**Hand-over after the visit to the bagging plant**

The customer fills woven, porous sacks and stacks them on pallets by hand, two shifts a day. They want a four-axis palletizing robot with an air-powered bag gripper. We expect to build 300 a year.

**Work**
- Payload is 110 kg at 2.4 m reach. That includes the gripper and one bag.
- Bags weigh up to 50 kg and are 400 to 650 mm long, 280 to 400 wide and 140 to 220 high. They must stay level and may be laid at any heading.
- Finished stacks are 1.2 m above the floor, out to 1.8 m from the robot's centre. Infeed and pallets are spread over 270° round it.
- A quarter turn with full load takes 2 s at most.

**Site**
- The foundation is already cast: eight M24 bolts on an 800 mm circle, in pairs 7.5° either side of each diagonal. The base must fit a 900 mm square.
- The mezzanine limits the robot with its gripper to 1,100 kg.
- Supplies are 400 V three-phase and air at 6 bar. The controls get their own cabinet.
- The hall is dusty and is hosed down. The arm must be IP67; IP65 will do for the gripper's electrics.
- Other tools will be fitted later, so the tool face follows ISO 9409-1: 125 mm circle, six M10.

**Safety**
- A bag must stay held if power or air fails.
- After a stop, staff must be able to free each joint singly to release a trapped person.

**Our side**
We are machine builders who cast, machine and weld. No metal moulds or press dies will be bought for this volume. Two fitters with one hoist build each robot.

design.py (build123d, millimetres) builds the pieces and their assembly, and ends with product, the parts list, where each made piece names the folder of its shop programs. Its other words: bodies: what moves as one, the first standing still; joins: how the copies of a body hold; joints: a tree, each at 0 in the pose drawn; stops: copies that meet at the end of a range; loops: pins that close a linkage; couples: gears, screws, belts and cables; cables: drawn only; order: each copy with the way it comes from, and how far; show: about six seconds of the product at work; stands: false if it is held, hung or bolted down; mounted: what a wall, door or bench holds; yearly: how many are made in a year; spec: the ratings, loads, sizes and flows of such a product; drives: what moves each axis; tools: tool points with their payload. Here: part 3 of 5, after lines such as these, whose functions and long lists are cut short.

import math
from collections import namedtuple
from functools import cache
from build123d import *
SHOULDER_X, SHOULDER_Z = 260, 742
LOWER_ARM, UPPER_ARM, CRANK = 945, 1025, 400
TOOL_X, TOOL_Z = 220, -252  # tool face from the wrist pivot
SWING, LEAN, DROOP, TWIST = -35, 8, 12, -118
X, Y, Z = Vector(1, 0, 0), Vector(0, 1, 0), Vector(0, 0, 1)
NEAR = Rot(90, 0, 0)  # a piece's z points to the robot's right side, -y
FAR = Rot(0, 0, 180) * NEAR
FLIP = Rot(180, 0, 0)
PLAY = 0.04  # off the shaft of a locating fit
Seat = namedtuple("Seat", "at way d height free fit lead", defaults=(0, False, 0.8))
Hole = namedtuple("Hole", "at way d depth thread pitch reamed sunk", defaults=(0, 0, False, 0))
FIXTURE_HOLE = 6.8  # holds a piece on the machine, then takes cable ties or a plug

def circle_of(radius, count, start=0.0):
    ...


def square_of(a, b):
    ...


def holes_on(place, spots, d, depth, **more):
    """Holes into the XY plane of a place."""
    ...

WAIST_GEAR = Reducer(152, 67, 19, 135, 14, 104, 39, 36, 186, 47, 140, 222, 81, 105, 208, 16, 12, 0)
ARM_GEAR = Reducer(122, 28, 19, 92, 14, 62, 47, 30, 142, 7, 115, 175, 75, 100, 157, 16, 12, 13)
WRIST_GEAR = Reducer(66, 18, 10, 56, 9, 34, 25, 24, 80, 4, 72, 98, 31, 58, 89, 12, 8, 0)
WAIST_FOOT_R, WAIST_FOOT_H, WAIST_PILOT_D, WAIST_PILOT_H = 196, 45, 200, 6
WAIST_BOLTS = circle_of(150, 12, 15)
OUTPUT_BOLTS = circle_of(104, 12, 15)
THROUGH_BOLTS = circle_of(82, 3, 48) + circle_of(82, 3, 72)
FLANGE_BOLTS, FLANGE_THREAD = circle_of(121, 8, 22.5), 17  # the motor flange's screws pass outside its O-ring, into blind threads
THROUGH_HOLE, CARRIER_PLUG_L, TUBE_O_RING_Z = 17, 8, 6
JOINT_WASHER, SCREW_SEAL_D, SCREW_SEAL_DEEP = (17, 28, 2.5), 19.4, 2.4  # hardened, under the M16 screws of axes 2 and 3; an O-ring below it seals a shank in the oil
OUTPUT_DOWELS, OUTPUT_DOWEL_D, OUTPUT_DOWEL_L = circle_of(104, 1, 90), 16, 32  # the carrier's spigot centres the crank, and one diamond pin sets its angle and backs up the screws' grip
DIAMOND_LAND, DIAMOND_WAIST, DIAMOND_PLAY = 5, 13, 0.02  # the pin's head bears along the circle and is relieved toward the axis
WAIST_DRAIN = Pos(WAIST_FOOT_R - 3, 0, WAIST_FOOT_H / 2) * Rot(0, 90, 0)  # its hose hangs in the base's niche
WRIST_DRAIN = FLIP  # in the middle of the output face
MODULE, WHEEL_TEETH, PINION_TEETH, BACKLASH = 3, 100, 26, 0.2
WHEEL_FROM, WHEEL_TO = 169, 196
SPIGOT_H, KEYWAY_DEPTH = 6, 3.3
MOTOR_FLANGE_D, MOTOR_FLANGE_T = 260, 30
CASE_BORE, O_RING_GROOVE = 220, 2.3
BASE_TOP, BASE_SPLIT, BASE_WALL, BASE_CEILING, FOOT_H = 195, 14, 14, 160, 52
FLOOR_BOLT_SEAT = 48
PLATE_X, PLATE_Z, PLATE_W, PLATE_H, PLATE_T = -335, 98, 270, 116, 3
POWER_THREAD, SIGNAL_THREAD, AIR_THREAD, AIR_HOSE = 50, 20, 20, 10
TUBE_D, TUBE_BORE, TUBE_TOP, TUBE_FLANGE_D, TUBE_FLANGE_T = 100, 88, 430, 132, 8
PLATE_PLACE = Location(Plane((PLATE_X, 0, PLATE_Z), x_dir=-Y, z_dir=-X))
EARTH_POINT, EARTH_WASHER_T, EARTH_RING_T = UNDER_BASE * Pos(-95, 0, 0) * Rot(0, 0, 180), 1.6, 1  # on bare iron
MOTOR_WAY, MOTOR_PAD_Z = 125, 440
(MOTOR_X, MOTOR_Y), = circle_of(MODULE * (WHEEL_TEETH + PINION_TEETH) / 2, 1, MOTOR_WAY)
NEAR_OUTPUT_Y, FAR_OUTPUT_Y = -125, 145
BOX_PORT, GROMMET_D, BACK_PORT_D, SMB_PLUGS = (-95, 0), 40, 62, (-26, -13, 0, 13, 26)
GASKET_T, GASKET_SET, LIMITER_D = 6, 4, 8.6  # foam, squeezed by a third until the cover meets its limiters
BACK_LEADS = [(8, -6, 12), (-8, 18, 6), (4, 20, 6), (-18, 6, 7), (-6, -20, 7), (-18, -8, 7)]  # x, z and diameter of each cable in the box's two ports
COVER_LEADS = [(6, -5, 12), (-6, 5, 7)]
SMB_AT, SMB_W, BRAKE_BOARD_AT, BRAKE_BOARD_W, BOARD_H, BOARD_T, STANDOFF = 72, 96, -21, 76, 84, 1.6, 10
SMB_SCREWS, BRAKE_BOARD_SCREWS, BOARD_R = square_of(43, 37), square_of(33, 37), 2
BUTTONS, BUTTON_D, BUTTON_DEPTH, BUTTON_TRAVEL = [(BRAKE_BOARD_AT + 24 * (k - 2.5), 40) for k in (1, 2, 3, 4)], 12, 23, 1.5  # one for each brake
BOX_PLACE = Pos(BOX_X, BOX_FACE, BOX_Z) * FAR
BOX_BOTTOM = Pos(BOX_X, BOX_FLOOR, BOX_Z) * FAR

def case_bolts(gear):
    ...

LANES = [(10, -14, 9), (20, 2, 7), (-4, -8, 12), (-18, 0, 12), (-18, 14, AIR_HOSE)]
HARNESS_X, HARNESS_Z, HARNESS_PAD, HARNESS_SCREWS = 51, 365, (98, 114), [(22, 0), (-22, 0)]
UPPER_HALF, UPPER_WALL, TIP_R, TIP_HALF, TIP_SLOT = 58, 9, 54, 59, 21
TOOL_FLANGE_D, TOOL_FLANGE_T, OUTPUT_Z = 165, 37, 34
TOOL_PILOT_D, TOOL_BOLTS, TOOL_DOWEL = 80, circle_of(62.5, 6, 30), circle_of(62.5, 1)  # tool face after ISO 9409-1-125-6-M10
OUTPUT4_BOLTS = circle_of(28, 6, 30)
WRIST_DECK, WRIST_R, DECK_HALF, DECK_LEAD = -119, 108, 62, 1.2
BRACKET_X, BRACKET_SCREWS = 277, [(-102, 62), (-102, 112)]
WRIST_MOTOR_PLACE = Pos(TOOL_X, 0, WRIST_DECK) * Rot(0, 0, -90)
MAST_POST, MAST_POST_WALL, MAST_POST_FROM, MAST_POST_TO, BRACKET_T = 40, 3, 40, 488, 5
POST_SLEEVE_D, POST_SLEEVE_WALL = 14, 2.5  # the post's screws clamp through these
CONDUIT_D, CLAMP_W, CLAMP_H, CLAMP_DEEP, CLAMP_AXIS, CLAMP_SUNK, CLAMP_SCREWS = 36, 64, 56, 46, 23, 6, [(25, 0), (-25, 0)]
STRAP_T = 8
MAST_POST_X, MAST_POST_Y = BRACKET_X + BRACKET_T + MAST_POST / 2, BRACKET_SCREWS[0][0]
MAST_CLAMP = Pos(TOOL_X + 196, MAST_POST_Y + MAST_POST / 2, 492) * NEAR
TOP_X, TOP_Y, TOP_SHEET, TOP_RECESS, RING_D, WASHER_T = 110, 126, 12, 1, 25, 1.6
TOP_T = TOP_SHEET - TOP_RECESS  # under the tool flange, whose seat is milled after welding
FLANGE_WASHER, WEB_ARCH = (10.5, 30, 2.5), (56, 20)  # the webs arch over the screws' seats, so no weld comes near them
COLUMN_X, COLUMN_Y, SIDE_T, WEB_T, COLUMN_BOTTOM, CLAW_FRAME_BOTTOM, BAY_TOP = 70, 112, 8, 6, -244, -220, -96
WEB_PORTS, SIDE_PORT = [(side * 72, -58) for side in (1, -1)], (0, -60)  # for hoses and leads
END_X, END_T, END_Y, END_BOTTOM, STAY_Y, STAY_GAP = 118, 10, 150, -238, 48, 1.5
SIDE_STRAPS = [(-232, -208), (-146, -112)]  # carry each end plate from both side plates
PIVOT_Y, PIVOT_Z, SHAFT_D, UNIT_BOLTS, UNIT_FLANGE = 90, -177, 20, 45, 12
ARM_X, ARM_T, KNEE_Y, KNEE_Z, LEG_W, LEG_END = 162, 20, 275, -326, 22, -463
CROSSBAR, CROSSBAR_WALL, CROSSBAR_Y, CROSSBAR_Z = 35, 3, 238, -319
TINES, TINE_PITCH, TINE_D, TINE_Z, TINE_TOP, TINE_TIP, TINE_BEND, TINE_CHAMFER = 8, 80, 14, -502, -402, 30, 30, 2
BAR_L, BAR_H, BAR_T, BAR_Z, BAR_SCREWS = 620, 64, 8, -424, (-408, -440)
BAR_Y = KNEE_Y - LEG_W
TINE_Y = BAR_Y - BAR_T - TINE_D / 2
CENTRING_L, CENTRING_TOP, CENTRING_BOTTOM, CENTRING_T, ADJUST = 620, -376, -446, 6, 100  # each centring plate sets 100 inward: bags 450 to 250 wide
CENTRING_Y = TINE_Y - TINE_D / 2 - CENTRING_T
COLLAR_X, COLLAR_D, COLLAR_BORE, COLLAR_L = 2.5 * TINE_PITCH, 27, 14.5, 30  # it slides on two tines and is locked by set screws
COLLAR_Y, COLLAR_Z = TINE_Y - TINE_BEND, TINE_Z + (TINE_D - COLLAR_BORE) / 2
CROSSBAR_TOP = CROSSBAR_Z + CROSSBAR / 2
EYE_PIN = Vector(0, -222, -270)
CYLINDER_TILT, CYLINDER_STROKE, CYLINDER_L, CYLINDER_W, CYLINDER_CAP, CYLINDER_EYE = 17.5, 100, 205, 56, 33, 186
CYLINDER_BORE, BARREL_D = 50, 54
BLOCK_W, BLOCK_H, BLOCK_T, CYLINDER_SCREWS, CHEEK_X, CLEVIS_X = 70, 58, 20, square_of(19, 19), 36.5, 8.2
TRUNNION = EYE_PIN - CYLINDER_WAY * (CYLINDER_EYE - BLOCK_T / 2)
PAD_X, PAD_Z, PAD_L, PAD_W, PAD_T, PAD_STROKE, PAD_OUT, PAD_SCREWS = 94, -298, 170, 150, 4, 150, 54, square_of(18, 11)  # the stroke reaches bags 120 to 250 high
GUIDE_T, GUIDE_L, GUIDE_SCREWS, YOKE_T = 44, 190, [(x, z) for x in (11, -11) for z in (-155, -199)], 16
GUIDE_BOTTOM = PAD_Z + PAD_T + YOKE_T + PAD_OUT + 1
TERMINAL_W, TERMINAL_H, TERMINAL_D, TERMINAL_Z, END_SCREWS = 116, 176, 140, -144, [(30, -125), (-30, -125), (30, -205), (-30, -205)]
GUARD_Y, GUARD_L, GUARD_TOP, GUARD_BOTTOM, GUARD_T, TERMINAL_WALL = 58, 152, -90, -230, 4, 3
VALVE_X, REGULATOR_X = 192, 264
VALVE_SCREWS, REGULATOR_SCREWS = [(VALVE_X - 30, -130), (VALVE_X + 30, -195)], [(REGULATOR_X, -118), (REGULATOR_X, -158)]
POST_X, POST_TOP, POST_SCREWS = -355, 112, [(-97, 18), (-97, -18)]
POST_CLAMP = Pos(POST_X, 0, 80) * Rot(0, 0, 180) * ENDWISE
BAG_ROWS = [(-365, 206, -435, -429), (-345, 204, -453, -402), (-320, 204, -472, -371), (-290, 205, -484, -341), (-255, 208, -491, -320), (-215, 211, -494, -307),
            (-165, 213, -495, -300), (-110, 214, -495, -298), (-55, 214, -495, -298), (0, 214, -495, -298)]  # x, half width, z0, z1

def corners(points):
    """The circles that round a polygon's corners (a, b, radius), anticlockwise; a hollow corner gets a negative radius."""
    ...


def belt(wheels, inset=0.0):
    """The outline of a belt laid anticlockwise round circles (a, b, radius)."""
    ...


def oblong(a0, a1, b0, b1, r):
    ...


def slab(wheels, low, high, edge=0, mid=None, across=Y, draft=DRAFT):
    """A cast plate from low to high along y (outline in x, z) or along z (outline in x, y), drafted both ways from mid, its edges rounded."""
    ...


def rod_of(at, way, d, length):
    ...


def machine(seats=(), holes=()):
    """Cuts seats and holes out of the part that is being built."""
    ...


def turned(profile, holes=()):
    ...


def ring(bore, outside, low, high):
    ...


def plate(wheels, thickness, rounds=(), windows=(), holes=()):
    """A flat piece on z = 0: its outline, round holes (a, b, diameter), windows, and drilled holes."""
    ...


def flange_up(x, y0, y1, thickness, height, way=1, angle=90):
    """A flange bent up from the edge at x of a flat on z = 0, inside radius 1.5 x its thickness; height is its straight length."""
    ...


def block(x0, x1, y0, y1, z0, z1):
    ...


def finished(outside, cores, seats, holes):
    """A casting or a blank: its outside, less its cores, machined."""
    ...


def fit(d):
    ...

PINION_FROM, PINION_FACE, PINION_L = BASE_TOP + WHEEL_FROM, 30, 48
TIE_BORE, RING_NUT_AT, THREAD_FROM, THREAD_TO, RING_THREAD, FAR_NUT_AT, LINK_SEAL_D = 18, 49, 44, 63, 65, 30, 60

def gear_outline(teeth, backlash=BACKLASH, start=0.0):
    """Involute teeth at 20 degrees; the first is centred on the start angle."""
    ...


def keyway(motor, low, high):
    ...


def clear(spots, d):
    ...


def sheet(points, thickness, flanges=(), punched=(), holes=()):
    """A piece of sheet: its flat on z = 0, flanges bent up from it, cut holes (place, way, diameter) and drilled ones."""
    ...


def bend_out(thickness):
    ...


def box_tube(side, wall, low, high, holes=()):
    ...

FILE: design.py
MAST_POST_HOLES = [Hole((way * MAST_POST / 2, 0, z), X * -way, d, MAST_POST_WALL + 2) for _, z in BRACKET_SCREWS for way, d in ((1, POST_SLEEVE_D + 0.5), (-1, 9))]
MAST_POST_HOLES += [Hole((0, -MAST_POST / 2, MAST_POST_TO - 48), Y, 9, MAST_POST_WALL + 2)]
MAST_STRAP_HOLES = holes_on(Pos(0, 0, STRAP_T), CLAMP_SCREWS, 5, STRAP_T + 2, thread=STRAP_T + 2)


@cache
def make_mast_post():
    return box_tube(MAST_POST, MAST_POST_WALL, MAST_POST_FROM, MAST_POST_TO, MAST_POST_HOLES)


@cache
def make_post_sleeve():
    return ring(POST_SLEEVE_D - 2 * POST_SLEEVE_WALL, POST_SLEEVE_D, MAST_POST_WALL - MAST_POST, 0)


@cache
def make_mast_strap():
    reach = MAST_POST_X - 14 - MAST_CLAMP.position.X
    return sheet([(32, -24, 6), (32, 20, 6), (-32, 20), (-48, -6), (reach, -6, 3), (reach, -38, 3), (-60, -38), (-32, -24)], STRAP_T, holes=MAST_STRAP_HOLES)


TOP_PLATE_SEATS = [Seat((0, 0, TOP_T), Z, TOOL_FLANGE_D + 3, TOP_RECESS + 1)]
TOP_PLATE_FIXTURE = holes_on(Pos(0, 0, TOP_SHEET), square_of(92, 92), FIXTURE_HOLE, TOP_SHEET + 1)
TOP_PLATE_HOLES = [
    *holes_on(Pos(0, 0, TOP_T), [(0, 0)], RING_D, TOP_T + 1, reamed=True),
    *holes_on(Pos(0, 0, TOP_T) * Rot(0, 0, 180), TOOL_DOWEL, 9.97, TOP_T + 1, reamed=True),
    *holes_on(Pos(0, 0, TOP_T), TOOL_BOLTS, 11, TOP_T + 1),
    *holes_on(Pos(0, 0, TOP_SHEET), POST_SCREWS, 8, TOP_SHEET + 3, thread=TOP_SHEET + 3),
]


@cache
def mounting_plate_blank():
    return plate(oblong(-TOP_X, TOP_X, -TOP_Y, TOP_Y, 30), TOP_SHEET, holes=TOP_PLATE_FIXTURE)


def make_mounting_plate():
    return finished(mounting_plate_blank(), [], TOP_PLATE_SEATS, TOP_PLATE_HOLES)


@cache
def make_side_plate():
    window = corners([(-42, -226, 8), (42, -226, 8), (20, -120, 8), (-20, -120, 8)])
    edge = COLUMN_X + 6
    straps = [corner for low, high in SIDE_STRAPS for corner in ((edge, low, 6), (END_X, low, 2), (END_X, high, 2), (edge, high, 6))]
    half = [(edge, COLUMN_BOTTOM, 2), *straps, (edge, -TOP_T, 2)]
    return plate(corners(half + [(-a, b, r) for a, b, r in half[::-1]]), SIDE_T, [(*SIDE_PORT, GROMMET_D)], [window])


@cache
def make_web_plate():
    rounds = [(side * PIVOT_Y, PIVOT_Z, 28) for side in (1, -1)] + clear(WEB_PORTS, GROMMET_D)
    half = [(COLUMN_Y, CLAW_FRAME_BOTTOM, 2), (COLUMN_Y, -TOP_T, 2), (WEB_ARCH[0], -TOP_T, 2), (WEB_ARCH[0], -TOP_T - WEB_ARCH[1], 10)]
    return plate(corners(half + [(-a, b, r) for a, b, r in half[::-1]]), WEB_T, rounds, [oblong(-28, 28, -195, -120, 14)])


@cache
def make_stay():
    half = (END_X - COLUMN_X) / 2
    return plate(oblong(-half, half, CLAW_FRAME_BOTTOM + 4, BAY_TOP - 4, 2), WEB_T, clear(GUIDE_SCREWS, 9))


UNIT_SCREWS = [(side * PIVOT_Y, PIVOT_Z + z) for side in (1, -1) for z in (UNIT_BOLTS, -UNIT_BOLTS)]
END_PLATE_HOLES = [*holes_on(Pos(0, 0, END_T), UNIT_SCREWS, 11, END_T + 1), *holes_on(Pos(0, 0, END_T), END_SCREWS, 6, END_T + 3, thread=END_T + 3)]


@cache
def make_end_plate():
    half = [(PAD_W / 2 + 2, CLAW_FRAME_BOTTOM, 6), (PAD_W / 2 + 8, END_BOTTOM, 6), (END_Y - 20, END_BOTTOM, 10), (END_Y, PIVOT_Z + 20, 30), (END_Y - 26, BAY_TOP, 20)]  # arched over the raised pad
    return plate(corners(half + [(-a, b, r) for a, b, r in half[::-1]]), END_T, [(side * PIVOT_Y, PIVOT_Z, 36) for side in (1, -1)], holes=END_PLATE_HOLES)


CHEEK_HOLES = holes_on(Pos(0, 0, SIDE_T), [(TRUNNION.Y, TRUNNION.Z)], 14, SIDE_T + 1, reamed=True)
CLEVIS_LUG_HOLES = holes_on(Pos(0, 0, SIDE_T), [(EYE_PIN.Y, EYE_PIN.Z)], 12, SIDE_T + 1, reamed=True)


@cache
def make_trunnion_cheek():
    root = -COLUMN_Y - SIDE_T - 2
    return plate([(TRUNNION.Y, TRUNNION.Z, 17), (root, -112, 2), (root, -42, 2)], SIDE_T, holes=CHEEK_HOLES)


@cache
def make_clevis_lug():
    return plate([(EYE_PIN.Y, EYE_PIN.Z, 14), (-CROSSBAR_Y - 11, CROSSBAR_TOP + 2, 2), (-CROSSBAR_Y + 12, CROSSBAR_TOP + 2, 2)], SIDE_T, holes=CLEVIS_LUG_HOLES)


TRUNNION_BLOCK_HOLES = [
    *holes_on(Pos(0, 0, BLOCK_T), [(0, 0)], 35.5, BLOCK_T + 1), *holes_on(Pos(0, 0, BLOCK_T), CYLINDER_SCREWS, 6.6, BLOCK_T + 1),
    *(Hole((0, way * BLOCK_W / 2, BLOCK_T / 2), Y * -way, 10, 24, thread=22) for way in (1, -1)),
]


@cache
def make_trunnion_block():
    with BuildPart() as trunnion:
        with BuildSketch():
            Rectangle(BLOCK_H, BLOCK_W)
        extrude(amount=BLOCK_T)
        machine(holes=TRUNNION_BLOCK_HOLES)
    return trunnion.part


ARM_LIE = Rot(0, 0, -55)  # lays the swing arm along x, as the vise holds it

SWING_ARM_HOLES = [*holes_on(ARM_LIE * Pos(0, 0, ARM_T), [(-PIVOT_Y, PIVOT_Z)], SHAFT_D, ARM_T + 1, reamed=True),
                   *holes_on(ARM_LIE * Pos(-KNEE_Y, 0, ARM_T / 2) * Rot(0, -90, 0), [(0, z) for z in BAR_SCREWS], 9, LEG_W + 1)]


@cache
def make_swing_arm():
    outline = [(-PIVOT_Y, PIVOT_Z, 25), (32 - KNEE_Y, KNEE_Z, 32), (3 - KNEE_Y, LEG_END + 3, 3), (-BAR_Y - 3, LEG_END + 3, 3), (15 - BAR_Y, -386, -15)]
    return plate([(*tuple((ARM_LIE * Pos(a, b)).position)[:2], r) for a, b, r in outline], ARM_T, holes=SWING_ARM_HOLES)


@cache
def make_crossbar():
    return box_tube(CROSSBAR, CROSSBAR_WALL, -ARM_X, ARM_X)


@cache
def make_centring_gusset():
    foot, face = COLLAR_Z + COLLAR_D / 2, -CENTRING_Y
    return sheet([(COLLAR_L - COLLAR_Y - 4, foot), (face + 4, CENTRING_BOTTOM + 22), (face, CENTRING_BOTTOM + 22), (face, foot + 19), (2 - COLLAR_Y, foot)], CENTRING_T)


BAR_BOLTS = [(side * (ARM_X + ARM_T / 2), z) for side in (1, -1) for z in BAR_SCREWS]
TINE_PLACES = [TINE_PITCH * (k - (TINES - 1) / 2) for k in range(TINES)]
PLUG_WELDS, PLUG_WELD_D = [(x, z) for x in TINE_PLACES for z in BAR_SCREWS], 7
TINE_BAR_HOLES = holes_on(Pos(0, 0, BAR_T), BAR_BOLTS, 8, BAR_T + 3, thread=BAR_T + 3)


@cache
def make_tine_bar():
    return plate(oblong(-BAR_L / 2, BAR_L / 2, BAR_Z - BAR_H / 2, BAR_Z + BAR_H / 2, 4), BAR_T, clear(PLUG_WELDS, PLUG_WELD_D), holes=TINE_BAR_HOLES)


@cache
def make_tine():
    with BuildPart() as tine:
        with BuildLine():
            FilletPolyline((0, -TINE_Y, TINE_TOP), (0, -TINE_Y, TINE_Z), (0, -TINE_TIP, TINE_Z), radius=TINE_BEND)
        with BuildSketch(Plane((0, -TINE_Y, TINE_TOP))):
            Circle(TINE_D / 2)
        sweep()
        chamfer([e for face in tine.faces().filter_by(GeomType.PLANE) for e in face.edges()], TINE_CHAMFER)
    return tine.part


@cache
def make_centring_plate():
    return plate(oblong(-CENTRING_L / 2, CENTRING_L / 2, CENTRING_BOTTOM, CENTRING_TOP, 8), CENTRING_T)


PAD_HOLES = holes_on(FLIP, PAD_SCREWS, 4.5, PAD_T + 1, sunk=9)


@cache
def make_pad():
    root = PAD_W / 2 - 20
    return sheet([(a * root, b * PAD_L / 2) for a, b in square_of(1, 1)], PAD_T, [flange_up(way * root, -PAD_L / 2, PAD_L / 2, PAD_T, 18, way, 40) for way in (1, -1)], holes=PAD_HOLES)


@cache
def make_valve_guard():
    root = bend_out(GUARD_T) - GUARD_Y
    return sheet([(root, GUARD_BOTTOM), (50, GUARD_BOTTOM, 8), (50, GUARD_TOP, 8), (root, GUARD_TOP)], GUARD_T, [flange_up(root, GUARD_BOTTOM, GUARD_TOP, GUARD_T, GUARD_L - bend_out(GUARD_T), -1)],
                 [((a, b, 0), Z, 6.6) for a, b in END_SCREWS] + [((-GUARD_Y, z, x - END_X - END_T), X, 5.5) for x, z in VALVE_SCREWS + REGULATOR_SCREWS])


CONDUIT_POST_HOLES = holes_on(POST_CLAMP, CLAMP_SCREWS, 5, STRAP_T + 2, thread=STRAP_T + 2)


@cache
def make_conduit_post():
    root, half = POST_X + bend_out(STRAP_T), CLAMP_W / 2
    return sheet([(root, -half), (-85, -half, 5), (-85, half, 5), (root, half)], STRAP_T, [flange_up(root, -half, half, STRAP_T, POST_TOP - bend_out(STRAP_T), -1)], [((a, b, 0), Z, 9) for a, b in POST_SCREWS], CONDUIT_POST_HOLES)


# ================================================================ bought units
def race(gear):
    """The section of a reducer's main bearing."""
    return round(0.09 * gear.carrier)


def reducer_posts(gear, room=0.0):
    return [(a, b, 0.47 * gear.carrier + 2 * room) for a, b in circle_of(0.66 * gear.carrier, 3, 60)]


def reducer_bore(gear):
    return 116 if gear == WAIST_GEAR else 0.5 * gear.carrier


def spigot_seal(gear):
    """Height and cord of the O-ring on a case's spigot."""
    return (gear.flange_to + gear.end) / 2, 5 if gear == WAIST_GEAR else 2


def oil_port(place, depth):
    return [place * rod_of((0, 0, 0), Z, 20, 4), place * rod_of((0, 0, 0), -Z, 12, 14), place * rod_of((0, 0, 0), -Z, 8, depth)]


@cache
def make_reducer_case(gear):
    wide, pins_to, rear = gear.carrier + race(gear), gear.front + 2 * gear.disc + 3, gear.orbit + gear.planet + 1
    outside = [(wide, gear.start), (fit(2 * gear.case), gear.start, 1), (fit(2 * gear.case), gear.flange_from), (gear.flange, gear.flange_from, 1), (gear.flange, gear.flange_to, 2)]
    boss = MOTOR_FLANGE_D / 2 + 1 if gear == ARM_GEAR else fit(2 * gear.case)
    inside = [(boss, gear.flange_to), (boss, gear.end, 1), (rear, gear.end), (rear, gear.back + 1), (wide, gear.back + 1), (wide, pins_to), (gear.carrier + 2, pins_to), (gear.carrier + 2, gear.front + 1), (wide, gear.front + 1)]
    with BuildPart() as case:
        add(turned(outside + inside))
        add([rod_of((a, b, gear.front + 1), Z, 4, 2 * gear.disc + 2) for a, b in circle_of(gear.carrier + 2.5, gear.lobes + 1)])  # ring of pins
        add([rod_of((a, b, gear.flange_from), Z, gear.bolt + 1.5, gear.flange_to - gear.flange_from) for a, b in case_bolts(gear)], mode=Mode.SUBTRACT)
        if gear.sunk:
            add([rod_of((a, b, gear.flange_to - gear.sunk), Z, 20, gear.sunk) for a, b in case_bolts(gear)], mode=Mode.SUBTRACT)
            add([rod_of((a, b, gear.end), -Z, 10, FLANGE_THREAD) for a, b in FLANGE_BOLTS], mode=Mode.SUBTRACT)
            add(ring(CASE_BORE - 1, CASE_BORE + 7.4, gear.end - O_RING_GROOVE, gear.end), mode=Mode.SUBTRACT)  # for the O-ring
        else:
            z, cord = spigot_seal(gear)
            add(ring(2 * gear.case - 1.6 * cord, 2 * gear.case + 2, z - 0.7 * cord, z + 0.7 * cord), mode=Mode.SUBTRACT)  # for the O-ring
        if gear == WAIST_GEAR:
            rib = Solid.extrude(Face(Wire.make_polygon([(gear.case - 2, -14, gear.start + 8), (gear.flange - 4, -14, gear.flange_from), (gear.case - 2, -14, gear.flange_from)])), Y * 28)
            add([rib.rotate(Axis.Z, 360 * k / gear.bolts) for k in range(gear.bolts)])
    return case.part


@cache
def make_reducer_carrier(gear):
    back = gear.front + 2 * gear.disc + 4
    with BuildPart() as carrier:
        add([rod_of((0, 0, 0), Z, 2 * gear.carrier - PLAY, gear.front), rod_of((0, 0, back), Z, 2 * gear.carrier - PLAY, gear.back - back)])
        add([rod_of((a, b, gear.front), Z, d, back - gear.front) for a, b, d in reducer_posts(gear)])
        add([rod_of((a, b, gear.front - 12), Z, 0.6 * gear.planet, gear.back) for a, b in circle_of(gear.orbit, 3)], mode=Mode.SUBTRACT)
        if gear == WAIST_GEAR:
            add(turned([(0, -WAIST_PILOT_H), (fit(WAIST_PILOT_D), -WAIST_PILOT_H, 1), (fit(WAIST_PILOT_D), 0), (WAIST_FOOT_R, 0, 1), (WAIST_FOOT_R, WAIST_FOOT_H, 3), (56, WAIST_FOOT_H), (56, WHEEL_TO + 0.2), (63, WHEEL_TO + 0.2), (63, WHEEL_TO + 4), (0, WHEEL_TO + 4)]))
            add([rod_of((0, 0, -10), Z, TUBE_D + 0.2, 220), rod_of((0, 0, 20), Z, TUBE_D + 4, 200), rod_of((0, 0, TUBE_O_RING_Z - 2.1), Z, TUBE_D + 4.7, 4.2)], mode=Mode.SUBTRACT)
            add([*oil_port(WAIST_DRAIN, 60), rod_of((WAIST_FOOT_R - 59, 0, WAIST_FOOT_H / 2), Z, 7, gear.front), *(rod_of((a, b, 0), Z, 16, 32) for a, b in WAIST_BOLTS)], mode=Mode.SUBTRACT)
        else:
            add(rod_of((0, 0, back), Z, reducer_bore(gear), gear.back), mode=Mode.SUBTRACT)
        if gear == ARM_GEAR:
            add([rod_of((a, b, 0), Z, 16, 25) for a, b in OUTPUT_BOLTS] + [rod_of((a, b, 0), Z, THROUGH_HOLE, gear.back) for a, b in THROUGH_BOLTS], mode=Mode.SUBTRACT)
            for d, deep in ((JOINT_WASHER[1] + 1, JOINT_WASHER[2]), (SCREW_SEAL_D, JOINT_WASHER[2] + SCREW_SEAL_DEEP)):
                add([rod_of((a, b, gear.back), -Z, d, deep) for a, b in THROUGH_BOLTS], mode=Mode.SUBTRACT)
            add([rod_of((a, b, 0), Z, OUTPUT_DOWEL_D, OUTPUT_DOWEL_L / 2) for a, b in OUTPUT_DOWELS], mode=Mode.SUBTRACT)
        if gear == WRIST_GEAR:
            add([*oil_port(WRIST_DRAIN, gear.front), *(rod_of((a, b, 0), Z, 10, 17) for a, b in OUTPUT4_BOLTS)], mode=Mode.SUBTRACT)
    return carrier.part


@cache
def make_cycloid_disc(gear):
    with BuildPart() as disc:
        with BuildSketch():
            Circle(gear.carrier - 1)
            with PolarLocations(gear.carrier + 0.01 * gear.carrier, gear.lobes):
                Circle(0.05 * gear.carrier, mode=Mode.SUBTRACT)
            with PolarLocations(gear.orbit, 3):
                Circle(0.42 * gear.planet, mode=Mode.SUBTRACT)
            for a, b, d in reducer_posts(gear, 1.5) + [(0, 0, reducer_bore(gear))]:
                with Locations((a, b)):
                    Circle(d / 2, mode=Mode.SUBTRACT)
        extrude(amount=gear.disc)
    return disc.part


def disc_places(gear):
    return [Pos(1, 0, gear.front + 1), Pos(-1, 0, gear.front + gear.disc + 2)]


@cache
def make_eccentric_shaft(gear):
    with BuildPart() as shaft:
        add(rod_of((0, 0, gear.front - 12), Z, 0.6 * gear.planet, gear.back - gear.front + 14))
        add([rod_of(place.position, Z, 0.84 * gear.planet, gear.disc) for place in disc_places(gear)])
        add(rod_of((0, 0, gear.back + 2), Z, 2 * gear.planet, gear.gear))
    return shaft.part


@cache
def make_main_bearing(gear):
    r, w = gear.carrier, race(gear)
    return turned([(r, 0, 0.5), (r + w, 0, 0.5), (r + w, w, 0.5), (r + 0.7 * w, w), (r + 0.7 * w, w - 1), (r + 0.3 * w, w - 1), (r + 0.3 * w, w), (r, w, 0.5)])


def bearing_places(gear):
    return [Pos(0, 0, gear.front + 1) * FLIP, Pos(0, 0, gear.front + 2 * gear.disc + 3)]


@cache
def make_lip_seal(bore, outside, width):
    r, wide = bore / 2 - 0.45, outside / 2  # the lip presses on the shaft
    return turned([(r + 1.2, 0), (wide, 0), (wide, width, 0.5), (wide - 1.5, width), (wide - 1.5, 2), (r + 2.2, 2), (r + 2.2, 0.8 * width), (r, 0.8 * width), (r, 0.6 * width), (r + 1.2, 0.4 * width)])


@cache
def make_reducer_seal(gear):
    return make_lip_seal(2 * gear.carrier, 2 * (gear.carrier + race(gear)), gear.front - race(gear) - gear.start)


@cache
def make_centre_gear():
    gear = WAIST_GEAR
    with BuildPart() as wheel:
        extrude(Pos(0, 0, WHEEL_FROM) * gear_outline(WHEEL_TEETH, start=180 / WHEEL_TEETH), WHEEL_TO - WHEEL_FROM, dir=Z)
        add(ring(150, 264, WHEEL_FROM + 12, WHEEL_TO), mode=Mode.SUBTRACT)
        add(rod_of((0, 0, gear.back), Z, 2 * (gear.orbit - gear.planet) - 0.6, WHEEL_FROM - gear.back))
        add(rod_of((0, 0, 0), Z, 112.06, 300), mode=Mode.SUBTRACT)
    return wheel.part


@cache
def make_input_gear(gear, motor, face, screw):
    """The reducer's input gear, bored and keyed for the motor whose flange lies at face."""
    top, end = gear.back + 2 + gear.gear, face - motor.reach
    with BuildPart() as pinion:
        add(turned([(screw / 2 + 0.3, gear.back + 2), (gear.orbit - gear.planet - 0.3, gear.back + 2, 1), (gear.orbit - gear.planet - 0.3, top + 2), (0.8 * motor.shaft, top + 2), (0.8 * motor.shaft, face - SPIGOT_H - 1, 1),
                    (motor.shaft / 2, face - SPIGOT_H - 1, 0.5), (motor.shaft / 2, end), (screw / 2 + 0.3, end)]))
        add(keyway(motor, end, face), mode=Mode.SUBTRACT)
    return pinion.part


def octagon(motor):
    half, cut = motor.side / 2, round(0.255 * motor.side)
    return corners([(a, b, 5) for a, b in [(half, -cut), (half, cut), (cut, half), (-cut, half), (-half, cut), (-half, -cut), (-cut, -half), (cut, -half)]])


def motor_bearing(motor):
    """Bore, outside and width of a motor's two ball bearings."""
    return (40, 80, 18) if motor.side > 150 else (25, 52, 15)


def winding(motor):
    return motor.flange + 6, motor.length - motor.cover - motor_bearing(motor)[2] - 6


@cache
def make_motor_housing(motor):
    half, body, (low, high), (bore, outside, width) = motor.side / 2, motor.length - motor.cover, winding(motor), motor_bearing(motor)
    with BuildPart() as housing:
        extrude(Face(belt(oblong(-half, half, -half, half, motor.bolt + 2))), motor.flange, dir=Z)
        extrude(Face(belt(octagon(motor))), body, dir=Z)
        flute = [block(half - 2.5, half + 1, side * 0.19 * motor.side - 3, side * 0.19 * motor.side + 3, motor.flange + 8, body) for side in (1, -1)]
        add([f.rotate(Axis.Z, a) for f in flute for a in (0, 90, 180, 270)], mode=Mode.SUBTRACT)
        add(rod_of((0, 0, 0), -Z, motor.spigot - PLAY, SPIGOT_H))
        add(ring(motor.spigot - 3.2, motor.spigot + 2, -4.4, -1.6), mode=Mode.SUBTRACT)  # for the O-ring
        for room in (rod_of((0, 0, low), Z, 0.86 * motor.side, high - low), rod_of((0, 0, low - width), Z, outside, high - low + 2 * width), rod_of((0, 0, -SPIGOT_H), Z, bore + 1, motor.length)):
            add(room, mode=Mode.SUBTRACT)
        add([rod_of((a, b, 0), Z, motor.bolt + 1.5, motor.flange) for a, b in square_of(motor.bolts, motor.bolts)], mode=Mode.SUBTRACT)
    return housing.part


@cache
def make_stator(motor):
    (low, high), s = winding(motor), motor.side
    return turned([(0.27 * s, low + 4, 4), (0.39 * s, low + 4, 4), (0.39 * s, low + 22), (0.43 * s, low + 22), (0.43 * s, high - 22), (0.39 * s, high - 22), (0.39 * s, high - 4, 4), (0.27 * s, high - 4, 4),
                   (0.27 * s, high - 22), (0.25 * s, high - 22), (0.25 * s, low + 22), (0.27 * s, low + 22)])


@cache
def make_rotor(motor, screw):
    (low, high), r, s, body = winding(motor), motor_bearing(motor)[0] / 2 - 0.01, motor.side, motor.length - motor.cover
    collar = -min(max(motor.reach - 45, 1), 28)
    with BuildPart() as rotor:
        add(turned([(0, 22 - motor.reach), (screw / 2, 22 - motor.reach), (screw / 2, -motor.reach), (motor.shaft / 2 - 0.01, -motor.reach, 1), (motor.shaft / 2 - 0.01, collar), (r, collar), (r, low), (r + 4, low), (r + 4, low + 22),
                    (0.245 * s, low + 22), (0.245 * s, high - 22), (r + 4, high - 22), (r + 4, high), (r, high), (r, body + 6), (0.25 * s, body + 6), (0.25 * s, body + 11), (r - 4, body + 11), (r - 4, body + 0.8 * motor.cover), (0, body + 0.8 * motor.cover)]))
        add(block(0, motor.shaft / 2 + 3, 0.01 - motor.key / 2, motor.key / 2 - 0.01, 3 - motor.reach, collar - 8) - rod_of((0, 0, -motor.reach), Z, screw + 2, 30))
    return rotor.part


@cache
def make_brake(motor):
    s, body, r = motor.side, motor.length - motor.cover, motor_bearing(motor)[0] / 2 + 1
    return turned([(r, body), (0.33 * s, body), (0.33 * s, body + 0.55 * motor.cover, 2), (r, body + 0.55 * motor.cover), (r, body + 11.2), (0.26 * s, body + 11.2), (0.26 * s, body + 5.8), (r, body + 5.8)])


@cache
def make_resolver(motor):
    body, r = motor.length - motor.cover, motor_bearing(motor)[0] / 2
    return ring(2 * r - 7, 2 * r + 22, body + 0.55 * motor.cover, body + 0.8 * motor.cover)


def glands(motor):
    """Where the power and the resolver cable leave a motor's cover, toward -y."""
    return [Vector(side * 0.11 * motor.side, -motor.side / 2 - 16, motor.length - 0.5 * motor.cover) for side in (1, -1)]


@cache
def make_motor_cover(motor):
    body = motor.length - motor.cover
    with BuildPart() as cover:
        add(slab(octagon(motor), body, motor.length, 0, body, Z, 1))
        fillet(cover.faces().sort_by(Axis.Z)[-1].edges(), 3)
        add([rod_of(at, Y, 0.12 * motor.side + 2, 20) for at in glands(motor)])
        extrude(Pos(0, 0, body) * Face(belt([(a * 0.9, b * 0.9, r) for a, b, r in octagon(motor)])), motor.cover - 5, dir=Z, mode=Mode.SUBTRACT)
        add([rod_of(at, Y, d, 34) for at, d in zip(glands(motor), (0.05 * motor.side + 3.4, 7.4))], mode=Mode.SUBTRACT)
        add(rod_of((0, 0, motor.length - 2), Z, 0.44 * motor.side, 3))
        add([rod_of((a, b, motor.length - 2), Z, 10, 5) for a, b in circle_of(0.45 * motor.side, 4, 45)])  # its screws' heads
    return cover.part


def raceway(r, width):
    return [(r, 0.25 * width), (r - 2, 0.35 * width), (r - 2, 0.65 * width), (r, 0.75 * width)]


@cache
def make_inner_ring(bearing):
    bore, outside, width = bearing
    rim = bore / 2 + 0.15 * (outside - bore)
    return turned([(bore / 2, 0, 0.5), (rim, 0), *raceway(rim, width), (rim, width), (bore / 2, width, 0.5)])


@cache
def make_outer_ring(bearing):
    """With the rollers or balls and both seals."""
    bore, outside, width = bearing
    low, high = bore / 2 + 0.15 * (outside - bore) + 0.02, outside / 2 - 0.15 * (outside - bore)
    return turned([(low, 1), (high, 1), (high, 0), (outside / 2, 0, 0.5), (outside / 2, width, 0.5), (high, width), (high, width - 1), (low, width - 1), *raceway(low, width)[::-1]])


@cache
def make_motor_bearing(motor):
    with BuildPart() as bearing:
        add([make_inner_ring(motor_bearing(motor)), make_outer_ring(motor_bearing(motor))])
        bore, outside, width = motor_bearing(motor)
        add(ring(bore + 4, outside - 4, 2, width - 2))
    return bearing.part


@cache
def make_cup(bearing):
    """A taper roller bearing's outer ring; its back lies on z = 0."""
    bore, outside, width = bearing
    deep = (outside - bore) / 2
    return turned([(outside / 2 - 0.4 * deep, 0), (outside / 2, 0, 1), (outside / 2, 0.78 * width), (outside / 2 - 0.15 * deep, 0.78 * width)])


@cache
def make_cone(bearing):
    """The inner ring with its rollers; its back lies on z = width."""
    bore, outside, width = bearing
    r, deep = bore / 2, (outside - bore) / 2
    rollers = lambda z: outside / 2 - deep * (0.4 - 0.25 * z / (0.78 * width)) - 0.02
    return turned([(r, 2), (r + 0.25 * deep, 2), (rollers(2), 2), (rollers(0.76 * width), 0.76 * width), (r + 0.45 * deep, width - 3), (r + 0.45 * deep, width), (r, width, 1)])


@cache
def make_circlip(bore, groove, thickness):
    with BuildPart() as clip:
        with BuildSketch():
            Circle(groove / 2)
            with Locations((0, -1)):
                Circle(groove / 2 - 0.07 * bore, mode=Mode.SUBTRACT)
            with Locations((0, -bore / 2)):
                Rectangle(0.13 * bore, 0.4 * bore, mode=Mode.SUBTRACT)
        extrude(amount=thickness)
    return clip.part


@cache
def make_o_ring(bore, cord):
    with BuildPart() as seal:
        Torus((bore + cord) / 2, cord / 2)
    return seal.part


SOCKET_HEAD = {3: (5.5, 2.5), 5: (8.5, 4), 6: (10, 5), 8: (13, 6), 10: (16, 8), 12: (18, 10), 16: (24, 14)}
NUT = {8: (13, 6.8), 10: (16, 8.4), 12: (18, 10.8), 16: (24, 14.8)}


def with_socket(profile, across, top, depth):
    with BuildPart() as screw:
        add(turned(profile))
        with BuildSketch(Plane.XY.offset(top)):
            RegularPolygon(across / 2, 6, major_radius=False)
        extrude(amount=-depth, mode=Mode.SUBTRACT)
    return screw.part


@cache
def make_screw(d, length):
    head, key = SOCKET_HEAD[d]
    return with_socket([(0, -length), (d / 2, -length, 0.5), (d / 2, 0), (head / 2, 0), (head / 2, d, 0.08 * d), (0, d)], key, d, 0.55 * d)


@cache
def make_pad_screw():
    return with_socket([(0, -12), (2, -12, 0.4), (2, -2.48), (4.48, 0), (0, 0)], 2.5, 0, 1.8)


@cache
def make_shoulder_screw(shoulder):
    return with_socket([(0, -shoulder - 16), (5, -shoulder - 16, 0.8), (5, -shoulder), (5.98, -shoulder), (5.98, 0), (9, 0), (9, 9, 0.8), (0, 9)], 6, 9, 5)


@cache
def make_oil_plug():
    return with_socket([(0, -12), (6, -12, 0.8), (6, 0), (8.5, 0), (8.5, 3, 0.4), (0, 3)], 6, 3, 7)


@cache
def make_nut(d, across=None, height=None):
    across, height = (across, height) if across else NUT[d]
    with BuildPart() as nut:
        with BuildSketch():
            RegularPolygon(across / 2, 6, major_radius=False)
            Circle(d / 2, mode=Mode.SUBTRACT)
        extrude(amount=height)
    return nut.part


@cache
def make_lock_nut(d):
    across, height = NUT[d]
    with BuildPart() as nut:
        add(make_nut(d))
        add(turned([(d / 2, height), (0.47 * across, height), (0.4 * across, height + 0.3 * d), (d / 2, height + 0.3 * d)]))  # holds the nylon insert
    return nut.part


@cache
def make_set_screw():
    return with_socket([(0, -6), (3, -6, 0.6), (3, 0), (0, 0)], 3, 0, 2.3)


@cache
def make_washer(bore, outside, thickness):
    return ring(bore, outside, 0, thickness)


@cache
def make_threaded_rod(d, length):
    return turned([(0, -length), (d / 2, -length, 0.6), (d / 2, 0, 0.6), (0, 0)])


@cache
def make_dowel(d, length):
    return turned([(0, 0), (d / 2, 0, 0.8), (d / 2, length, 0.8), (0, length)])


@cache
def make_diamond_pin():
    shank, head, half = OUTPUT_DOWEL_D / 2, (OUTPUT_DOWEL_D - DIAMOND_PLAY) / 2, OUTPUT_DOWEL_L / 2
    land, waist = DIAMOND_LAND / 2, DIAMOND_WAIST / 2
    edge = math.sqrt(head ** 2 - land ** 2)
    with BuildPart() as pin:
        add(turned([(0, 0), (shank, 0, 0.8), (shank, half, 0.3), (head - 0.5, half), (head - 0.5, half + 1), (head, half + 1), (head, OUTPUT_DOWEL_L, 0.8), (0, OUTPUT_DOWEL_L)]))
        with BuildSketch(Plane.XY.offset(half)):
            Polygon((-edge, land), (0, waist), (edge, land), (OUTPUT_DOWEL_D, land), (0, OUTPUT_DOWEL_D), (-OUTPUT_DOWEL_D, land), align=None)
            mirror(about=Plane.XZ)
        extrude(amount=half, mode=Mode.SUBTRACT)
    return pin.part


@cache
def make_ring_nut():
    with BuildPart() as nut:
        add(ring(RING_THREAD, 85, 0, THREAD_TO - RING_NUT_AT))
        with PolarLocations(42.5, 4):
            Box(6, 7, 30, mode=Mode.SUBTRACT)
    return nut.part


@cache
def make_floor_bolt():
    """With its thick washer."""
    with BuildPart() as bolt:
        add(turned([(0, -FLOOR_BOLT_SEAT), (12, -FLOOR_BOLT_SEAT), (12, 0), (25, 0), (25, 8, 1), (0, 8)]))  # it goes on 44 into the foundation's anchor
        with BuildSketch(Plane.XY.offset(8)):
            RegularPolygon(18, 6, major_radius=False)
        extrude(amount=15)
    return bolt.part


@cache
def make_buffer(d, height, stud):
    return turned([(0, -height), (stud / 2, -height, 0.8), (stud / 2, 0), (d / 2, 0), (d / 2, 3), (d / 2 - 2, height, 3), (0, height)])


@cache
def make_socket(thread, bore):
    """A bulkhead socket or air union; its collar bears on z = 0."""
    r = thread / 2
    return turned([(bore / 2, -18), (r, -18, 0.8), (r, 0), (r + 4, 0), (r + 4, 5, 0.8), (r + 1, 5), (r + 1, 30, 1), (bore / 2, 30)])


POWER_LEADS = [(0, 16, 4), (-9, 9, 12), (9, 9, 12), (-9, -9, 12), (9, -9, 9)]  # earth, and the motors of axes 1 to 4


@cache
def make_power_socket():
    """Its contacts are potted in a back shell, which the leads leave."""
    with BuildPart() as socket:
        add([make_socket(POWER_THREAD, 42), rod_of((0, 0, -2), -Z, 46, 28)])
        add([rod_of((a, b, 0), -Z, d, 32) for a, b, d in POWER_LEADS], mode=Mode.SUBTRACT)
    return socket.part


@cache
def make_roof_plug():
    stem = FIXTURE_HOLE / 2 + 0.5  # squeezed 13% in its hole
    return turned([(0, -8), (stem, -8, 1), (stem, 0), (5.5, 0), (5.5, 1.2, 0.6), (0, 1.2)])


DRAIN_UNION_L, DRAIN_HOSE_D = 26, 12


@cache
def make_drain_union():
    with BuildPart() as union:
        add(turned([(0, -12), (6, -12, 0.8), (6, 0), (8.5, 0), (8.5, 4), (8, 4), (8, DRAIN_UNION_L, 1), (0, DRAIN_UNION_L)]))
        with BuildSketch(Plane.XY.offset(4)):
            RegularPolygon(9.5, 6, major_radius=False)
        extrude(amount=8)
        add(rod_of((0, 0, -12), Z, 7, DRAIN_UNION_L + 12), mode=Mode.SUBTRACT)
    return union.part


@cache
def make_drain_hose():
    """It passes under the stop pin and hangs in the niche, where a plug ends it; x points down."""
    with BuildPart() as hose:
        with BuildLine():
            FilletPolyline((0, 0, DRAIN_UNION_L), (0, 0, DRAIN_UNION_L + 16), (40, 0, 104), (90, 0, 104), radius=36)
        with BuildSketch(Plane.XY.offset(DRAIN_UNION_L)):
            Circle(DRAIN_HOSE_D / 2)
        sweep()
        add(rod_of((88, 0, 104), X, 16, 16))
    return hose.part


@cache
def make_harness_clamp():
    """A split block whose lining grips each of the five lines."""
    with BuildPart() as clamp:
        extrude(Face(belt(oblong(-32, 32, -22, 22, 6))), 20, dir=Z)
        extrude(Face(belt(oblong(-12, 12, -22, 22, 3))), 78, dir=Z)
        add([rod_of((-20, -v, UPPER_HALF - UPPER_WALL - y), X, d, 40) for y, v, d in LANES] + [rod_of((a, b, 0), Z, 6, 18) for a, b in HARNESS_SCREWS], mode=Mode.SUBTRACT)
    return clamp.part


@cache
def make_socket_nut(thread):
    return make_nut(thread, thread + 6, 5)


@cache
def make_grommet(wall):
    r = GROMMET_D / 2
    return turned([(r - 3, -2), (r + 3, -2, 0.8), (r + 3, 0), (r, 0), (r, wall), (r + 3, wall), (r + 3, wall + 2, 0.8), (r - 3, wall + 2)])


def cable_seal(profile, leads):
    """A split rubber insert that grips each of its cables."""
    with BuildPart() as seal:
        add(turned(profile))
        add([rod_of((-a, b, -40), Z, d, 80) for a, b, d in leads], mode=Mode.SUBTRACT)
    return seal.part


@cache
def make_cover_seal():
    r = GROMMET_D / 2
    return cable_seal([(0, -3), (r + 3, -3, 0.8), (r + 3, 0), (r, 0), (r, PLATE_T), (r + 3, PLATE_T), (r + 3, PLATE_T + 3, 0.8), (0, PLATE_T + 3)], COVER_LEADS)


@cache
def make_port_seal():
    r = BACK_PORT_D / 2
    return cable_seal([(0, -30), (r + 2.5, -30, 4), (r + 2.5, 0), (r + 5, 0), (r + 5, 3, 0.8), (0, 3)], BACK_LEADS)  # oversize for a cast hole


@cache
def make_button_body():
    r = BUTTON_D / 2
    with BuildPart() as body:
        add(turned([(0, 5 - BUTTON_DEPTH), (r - 1, 5 - BUTTON_DEPTH), (r - 1, -12), (r, -12), (r, 0), (r + 1, 0), (r + 1, 1.5, 0.8), (4.53, 1.5), (4.53, -1 - BUTTON_TRAVEL), (0, -1 - BUTTON_TRAVEL)]))
        add([block(x - 0.25, x + 0.25, -1.1, 1.1, -BUTTON_DEPTH, 5 - BUTTON_DEPTH) for x in (-2.5, 2.5)])  # solder tabs
    return body.part


@cache
def make_button():
    return turned([(0, -1), (4.5, -1), (4.5, 1.8, 0.25), (0, 1.8)])


@cache
def make_ring_terminal():
    with BuildPart() as terminal:
        add([ring(6.4, 12, 0, EARTH_RING_T), block(5, 14, -2.5, 2.5, 0, EARTH_RING_T), rod_of((13, 0, 2.8), X, 6.7, 13.5)])
        add(rod_of((15, 0, 2.8), X, 4.2, 12), mode=Mode.SUBTRACT)
    return terminal.part


@cache
def make_standoff():
    with BuildPart() as standoff:
        add(make_nut(3, 5.5, STANDOFF))
        add([rod_of((0, 0, 0), Z, 3.4, 3), rod_of((0, 0, 0), -Z, 3, 6)])
    return standoff.part


@cache
def make_measurement_board():
    with BuildPart() as board:
        add(plate(oblong(-SMB_W / 2, SMB_W / 2, -BOARD_H / 2, BOARD_H / 2, BOARD_R), BOARD_T, clear(SMB_SCREWS, 3.2)))
        add([block(-46, -34, y - 6, y + 6, BOARD_T, 13) for y in SMB_PLUGS])  # four resolvers and the bus
        add(block(-32, -20, 28, 40, BOARD_T, 13))  # the brake lead
        add([block(-24, -8, 4, 20, BOARD_T, 3.5), block(-22, -12, -22, -12, BOARD_T, 3.2), block(-2, 8, -20, 20, BOARD_T, 4)])
        add(block(14, 44, -28, 28, BOARD_T, 18))  # battery, which keeps the turn counts
    return board.part


@cache
def make_conduit_clamp():
    with BuildPart() as clamp:
        extrude(Face(belt(oblong(-CLAMP_W / 2, CLAMP_W / 2, -CLAMP_H / 2, CLAMP_H / 2, 4))), CLAMP_DEEP, dir=Z)
        add([block(-40, 40, y - 4, y + 4, CLAMP_DEEP - 4, 60) for y in (-15, 15)], mode=Mode.SUBTRACT)
        add([rod_of((0, -40, CLAMP_AXIS), Y, CONDUIT_D + 1, 80), *(rod_of((a, b, z), Z, d, CLAMP_DEEP) for a, b in CLAMP_SCREWS for z, d in ((0, 5.5), (CLAMP_DEEP - CLAMP_SUNK, 10)))], mode=Mode.SUBTRACT)
    return clamp.part


@cache
def make_unit_housing():
    with BuildPart() as housing:
        extrude(Face(belt([(0, -UNIT_BOLTS, 11.5), (0, 0, 30), (0, UNIT_BOLTS, 11.5), (0, 0, 30)])), UNIT_FLANGE, dir=Z)
        add(turned([(0, UNIT_FLANGE), (29, UNIT_FLANGE), (28, 25.5, 2), (0, 25.5)]))
        add([rod_of((0, 0, 0), Z, 28.3, 30), *(rod_of((0, y, 0), Z, 12, UNIT_FLANGE) for y in (UNIT_BOLTS, -UNIT_BOLTS))], mode=Mode.SUBTRACT)
    return housing.part


@cache
def make_unit_ring():
    return ring(SHAFT_D, 28.2, 2.3, 33.3)


@cache
def make_bush():
    return turned([(6, -8), (7, -8, 0.4), (7, 0), (10, 0), (10, 1), (6, 1)])


REED_SWITCHES, REED_X = (-53, -147), BARREL_D / 2 + 5
CYLINDER_PORTS = [Pos(0, CYLINDER_W / 2, z) * Rot(-90, 0, 0) for z in (-CYLINDER_CAP / 2, CYLINDER_CAP / 2 - CYLINDER_L)]


@cache
def make_cylinder_body():
    with BuildPart() as body:
        with BuildSketch(Plane.XY, Plane.XY.offset(CYLINDER_CAP - CYLINDER_L)):
            RectangleRounded(CYLINDER_W, CYLINDER_W, 5)
        extrude(amount=-CYLINDER_CAP)
        add(ring(CYLINDER_BORE, BARREL_D, CYLINDER_CAP - CYLINDER_L, -CYLINDER_CAP))
        for z in REED_SWITCHES:  # for shut and open, each on a band
            add([block(BARREL_D / 2 - 1, REED_X, -2.6, 2.6, z - 13, z + 13), ring(BARREL_D - 1, BARREL_D + 1.6, z - 4, z + 4)])
        add([rod_of((0, 0, 0), Z, 35, 21.3), rod_of((0, 0, -CYLINDER_L), -Z, 35, 4)])
        add([rod_of((0, 0, -CYLINDER_CAP), Z, 16.1, 60), *(rod_of((a, b, 0), -Z, 6, 16) for a, b in CYLINDER_SCREWS), *(port * rod_of((0, 0, 0), -Z, 13.16, 10) for port in CYLINDER_PORTS)], mode=Mode.SUBTRACT)
    return body.part


@cache
def make_cylinder_rod():
    piston, r = CYLINDER_STROKE + CYLINDER_CAP - CYLINDER_L, CYLINDER_BORE / 2 - 0.05
    return turned([(0, piston + 0.1), (r, piston + 0.1), (r, -CYLINDER_CAP - 0.1), (8, -CYLINDER_CAP - 0.1), (8, CYLINDER_STROKE + 30), (6, CYLINDER_STROKE + 30), (6, CYLINDER_STROKE + 54, 0.9), (0, CYLINDER_STROKE + 54)])


@cache
def make_rod_eye():
    with BuildPart() as eye:
        add(turned([(6, -50), (9.5, -50), (9.5, -43.5), (8.75, -43.5), (8.75, -20), (5, -12), (0, -12), (0, -28), (6, -28)]))
        add([rod_of((0, -6, 0), Y, 30, 12), rod_of((0, -8, 0), Y, 17, 16)])
        add(rod_of((0, -9, 0), Y, 12, 18), mode=Mode.SUBTRACT)
    return eye.part


@cache
def make_elbow_fitting():
    with BuildPart() as fitting:
        add(turned([(0, -7), (6.58, -7, 0.6), (6.58, 0), (8, 0), (8, 5.5), (7.5, 5.5), (7.5, 23, 2), (0, 23)]))
        add(rod_of((0, 0, 15.5), X, 14, 23.5))
        add([rod_of((5, 0, 15.5), X, 8.2, 19), rod_of((-2, 0, 15.5), X, 5.6, 8)], mode=Mode.SUBTRACT)
        add(rod_of((0, 0, -7), Z, 5, 22), mode=Mode.SUBTRACT)
    return fitting.part


@cache
def make_straight_fitting():
    return with_socket([(1.8, -5.5), (4.865, -5.5, 0.5), (4.865, 0), (6.5, 0), (6.5, 14, 1), (3.1, 14), (3.1, 1), (1.8, 1)], 4, 1, 4)


GUIDE_NOSE, PAD_PISTON = 18, 14
GUIDE_PORTS = [Pos(GUIDE_T / 2, y, GUIDE_L - 10) * Rot(0, 90, 0) for y in (16, -16)]

@cache
def make_guide_body():
    with BuildPart() as body:
        extrude(Face(belt(oblong(-GUIDE_T / 2, GUIDE_T / 2, -STAY_Y, STAY_Y, 3))), GUIDE_L, dir=Z)
        add([rod_of((0, 0, GUIDE_NOSE), Z, 32, PAD_STROKE + PAD_PISTON + 1), *(rod_of((0, y, 0), Z, 12.06, GUIDE_L) for y in (31, -31)), *(port * rod_of((0, 0, 0), -Z, 9.73, 8) for port in GUIDE_PORTS)], mode=Mode.SUBTRACT)
        add([rod_of((0, 0, 0), Z, 12.06, 30), *(rod_of((x, -STAY_Y, z - GUIDE_BOTTOM), Y, 8, 12) for x, z in GUIDE_SCREWS)], mode=Mode.SUBTRACT)
    return body.part


@cache
def make_guide_yoke():
    top = -PAD_OUT - 1
    with BuildPart() as yoke:
        extrude(Pos(0, 0, top) * Face(belt(oblong(-19, 19, -44, 44, 4))), YOKE_T, dir=-Z)
        add([rod_of((0, y, top), Z, 12, GUIDE_L + 12) for y in (31, -31)] + [rod_of((0, 0, top), Z, 12, GUIDE_L - 12)])
        add(rod_of((0, 0, GUIDE_NOSE + PAD_STROKE - PAD_OUT + 0.5), Z, 31.9, PAD_PISTON))
        add([rod_of((b, a, top - YOKE_T), Z, 4, 12) for a, b in PAD_SCREWS], mode=Mode.SUBTRACT)
    return yoke.part


TERMINAL_LID = 18
TERMINAL_GLANDS = [Vector(-TERMINAL_W / 2 - 18, TERMINAL_Z + 8, 100), Vector(TERMINAL_W / 2 + 18, TERMINAL_Z + 62, 70)]


def terminal_outline(inset=0):
    return Face(belt(oblong(-TERMINAL_W / 2, TERMINAL_W / 2, TERMINAL_Z - TERMINAL_H / 2, TERMINAL_Z + TERMINAL_H / 2, 8), inset))


@cache
def make_terminal_box():
    with BuildPart() as box:
        extrude(terminal_outline(), TERMINAL_D - TERMINAL_LID, dir=Z)
        extrude(Pos(0, 0, TERMINAL_WALL) * terminal_outline(TERMINAL_WALL), TERMINAL_D, dir=Z, mode=Mode.SUBTRACT)
        add([block(-18, 18, TERMINAL_Z - 62, TERMINAL_Z + 70, TERMINAL_WALL, 45), *(block(-14, 14, TERMINAL_Z + y, TERMINAL_Z + y + 6, 45, 56) for y in range(-56, 64, 12))])  # input and output terminals
        add([rod_of(at, X * -math.copysign(1, at.X), 28, 19) for at in TERMINAL_GLANDS])
        add([*(rod_of(at, X * -math.copysign(1, at.X), 20, 24) for at in TERMINAL_GLANDS), *(rod_of((a, b, 0), Z, 6.6, TERMINAL_WALL) for a, b in END_SCREWS)], mode=Mode.SUBTRACT)
    return box.part


@cache
def make_terminal_lid():
    with BuildPart() as lid:
        extrude(terminal_outline(), TERMINAL_LID, dir=Z)
        fillet(lid.faces().sort_by(Axis.Z)[-1].edges(), 3)
        extrude(terminal_outline(TERMINAL_WALL), TERMINAL_LID - TERMINAL_WALL, dir=Z, mode=Mode.SUBTRACT)
        add([rod_of((a, TERMINAL_Z + b, TERMINAL_LID - 1), Z, 8, 2.5) for a, b in square_of(47, 77)])  # its captive screws
    return lid.part


VALVE_FACE = GUARD_T - GUARD_Y
VALVE_PORTS = [Vector(VALVE_X + x, VALVE_FACE + y, -98) for x in (-30, -10, 10, 30) for y in (14, 34)]
VALVE_HOSES = (6, 6, 8, 8, 8, 8, 6, 6)  # two ports a valve: pad 1, near claw, far claw, pad 2
VALVE_INLET = Vector(VALVE_X, VALVE_FACE + 24, -222)
VALVE_PLUG, SWITCH_PLUG = (Vector(VALVE_X + x, VALVE_FACE + 106, -130) for x in (-30, 30))


@cache
def make_valve_terminal():
    """Four twin-coil 5/2 valves on a manifold: one for each claw and each pad. Under each, a plate of pilot-operated check valves shuts the air into its cylinder if the supply fails."""
    with BuildPart() as valves:
        add(block(VALVE_X - 42, VALVE_X + 42, VALVE_FACE, VALVE_FACE + 46, -208, -112))
        for x in (-30, -10, 10, 30):
            add([block(VALVE_X + x - 8.5, VALVE_X + x + 8.5, VALVE_FACE + 46, VALVE_FACE + 60, -204, -116), block(VALVE_X + x - 9, VALVE_X + x + 9, VALVE_FACE + 60, VALVE_FACE + 90, -214, -106)])
        add([*(rod_of(port, -Z, 14, 15) for port in VALVE_PORTS), rod_of(VALVE_INLET, Z, 17, 15), *(rod_of(plug, -Y, 14, 17) for plug in (VALVE_PLUG, SWITCH_PLUG))])
        add([*(rod_of(port, -Z, d + 0.2, 14) for port, d in zip(VALVE_PORTS, VALVE_HOSES)), rod_of(VALVE_INLET, Z, AIR_HOSE + 0.2, 14), *(rod_of((x, VALVE_FACE, z), Y, 5, 12) for x, z in VALVE_SCREWS)], mode=Mode.SUBTRACT)
    return valves.part


REGULATOR = Vector(REGULATOR_X, VALVE_FACE + 22, -138)


@cache
def make_regulator():
    with BuildPart() as regulator:
        add(block(REGULATOR_X - 21, REGULATOR_X + 21, VALVE_FACE, VALVE_FACE + 44, -168, -108))
        add(Pos(REGULATOR) * turned([(0, -78), (17, -78, 6), (17, 62), (13, 66), (13, 104), (17, 106), (17, 114, 1), (0, 114)]))
        add([rod_of(REGULATOR, X, 14, 28), rod_of(REGULATOR + X * 28, X, 52, 24), *(rod_of(REGULATOR + Z * z, Y, 17, 38) for z in (16, -16))])  # gauge with pressure switch; ports
        add([*(rod_of(REGULATOR + Z * z + Y * 24, Y, AIR_HOSE + 0.2, 14) for z in (16, -16)), *(rod_of((x, VALVE_FACE, z), Y, 5, 12) for x, z in REGULATOR_SCREWS)], mode=Mode.SUBTRACT)
    return regulator.part


@cache
def make_bag():
    """A pillow that ends in a flat seam at each end."""
    sections = []
    for x, half, low, high in BAG_ROWS + [(-x, *rest) for x, *rest in BAG_ROWS[-2::-1]]:
        halves = []
        for rise, full in (((high - low) / 2, 2.2), ((low - high) / 2, 3.4)):
            points = [(x, half * math.copysign(abs(c) ** (2 / full), c), (low + high) / 2 + rise * round(s, 9) ** (2 / full)) for c, s in circle_of(1, 16)[:9]]
            halves.append(Edge.make_spline(points, [Z * rise / 2, Z * -rise / 2], parameters=list(range(9)), scale=False))
        sections.append(Wire(halves))
    with BuildPart() as bag:
        add(Solid.make_loft(sections))
    return bag.part


# ================================================================ where everything stands
def spots(place, points, z=0.0, turn=Location()):
    return [place * Pos(a, b, z) * turn for a, b in points]


def on_each(places, inner):
    """Each of the inner places on each of the places."""
    return [place * part for place in places for part in (inner if isinstance(inner, list) else [inner])]


def up(z):
    return Pos(0, 0, z)


HERE, HALF_TURN = Location(), Rot(0, 0, 180)
SHOULDER = Vector(SHOULDER_X, 0, SHOULDER_Z)
AT_BASE = Rot(0, 0, -SWING)
AT_LOWER, AT_CRANK = Pos(SHOULDER) * Rot(0, LEAN, 0), Pos(SHOULDER) * Rot(0, DROOP, 0)
ELBOW = (AT_LOWER * up(LOWER_ARM)).position
AT_UPPER, AT_LINK = Pos(ELBOW) * Rot(0, DROOP, 0), Pos(ELBOW)
WRIST = (AT_UPPER * Pos(UPPER_ARM, 0, 0)).position
AT_WRIST, TOOL = Pos(WRIST), WRIST + Vector(TOOL_X, 0, TOOL_Z)
AT_FLANGE = Pos(TOOL) * Rot(0, 0, TWIST)
AT_CLAW = AT_FLANGE * HALF_TURN
AT_POST = AT_CLAW * up(TOP_RECESS)

AT_PLATE = AT_BASE * PLATE_PLACE
BRAKE_BOARD = BOX_BOTTOM * Pos(BRAKE_BOARD_AT, 0, STANDOFF)
AT_COVER, AT_EARTH = BOX_PLACE * up(GASKET_SET), AT_BASE * EARTH_POINT
AT_BUTTONS = spots(AT_COVER, BUTTONS, PLATE_T)
WAIST_CASE, WAIST_CARRIER = up(BASE_TOP), AT_BASE * up(BASE_TOP)
WAIST_ROTOR = Pos(MOTOR_X, MOTOR_Y, MOTOR_PAD_Z) * Rot(0, 0, MOTOR_WAY + 180)
PINION_PLACE = WAIST_ROTOR * up(PINION_FROM - MOTOR_PAD_Z)
OUTPUTS = [Pos(0, FAR_OUTPUT_Y, 0) * FAR, Pos(0, NEAR_OUTPUT_Y, 0) * NEAR]  # axis 2, axis 3
ARM_CASES, ARM_CARRIERS = on_each([Pos(SHOULDER)], OUTPUTS), [AT_LOWER * OUTPUTS[0], AT_CRANK * OUTPUTS[1]]
ARM_MOTOR_FACE, WRIST_MOTOR_FACE = ARM_GEAR.end + MOTOR_FLANGE_T, WRIST_DECK - TOOL_Z - OUTPUT_Z
MOTOR_FLANGES, ARM_MOTORS = on_each(ARM_CASES, up(ARM_GEAR.end)), on_each(ARM_CASES, up(ARM_MOTOR_FACE))
WRIST_CASE, WRIST_CARRIER, AT_WRIST_MOTOR = Pos(TOOL) * up(OUTPUT_Z), AT_FLANGE * up(OUTPUT_Z), AT_WRIST * WRIST_MOTOR_PLACE
WRIST_INPUT = AT_WRIST_MOTOR * up(-WRIST_MOTOR_FACE)
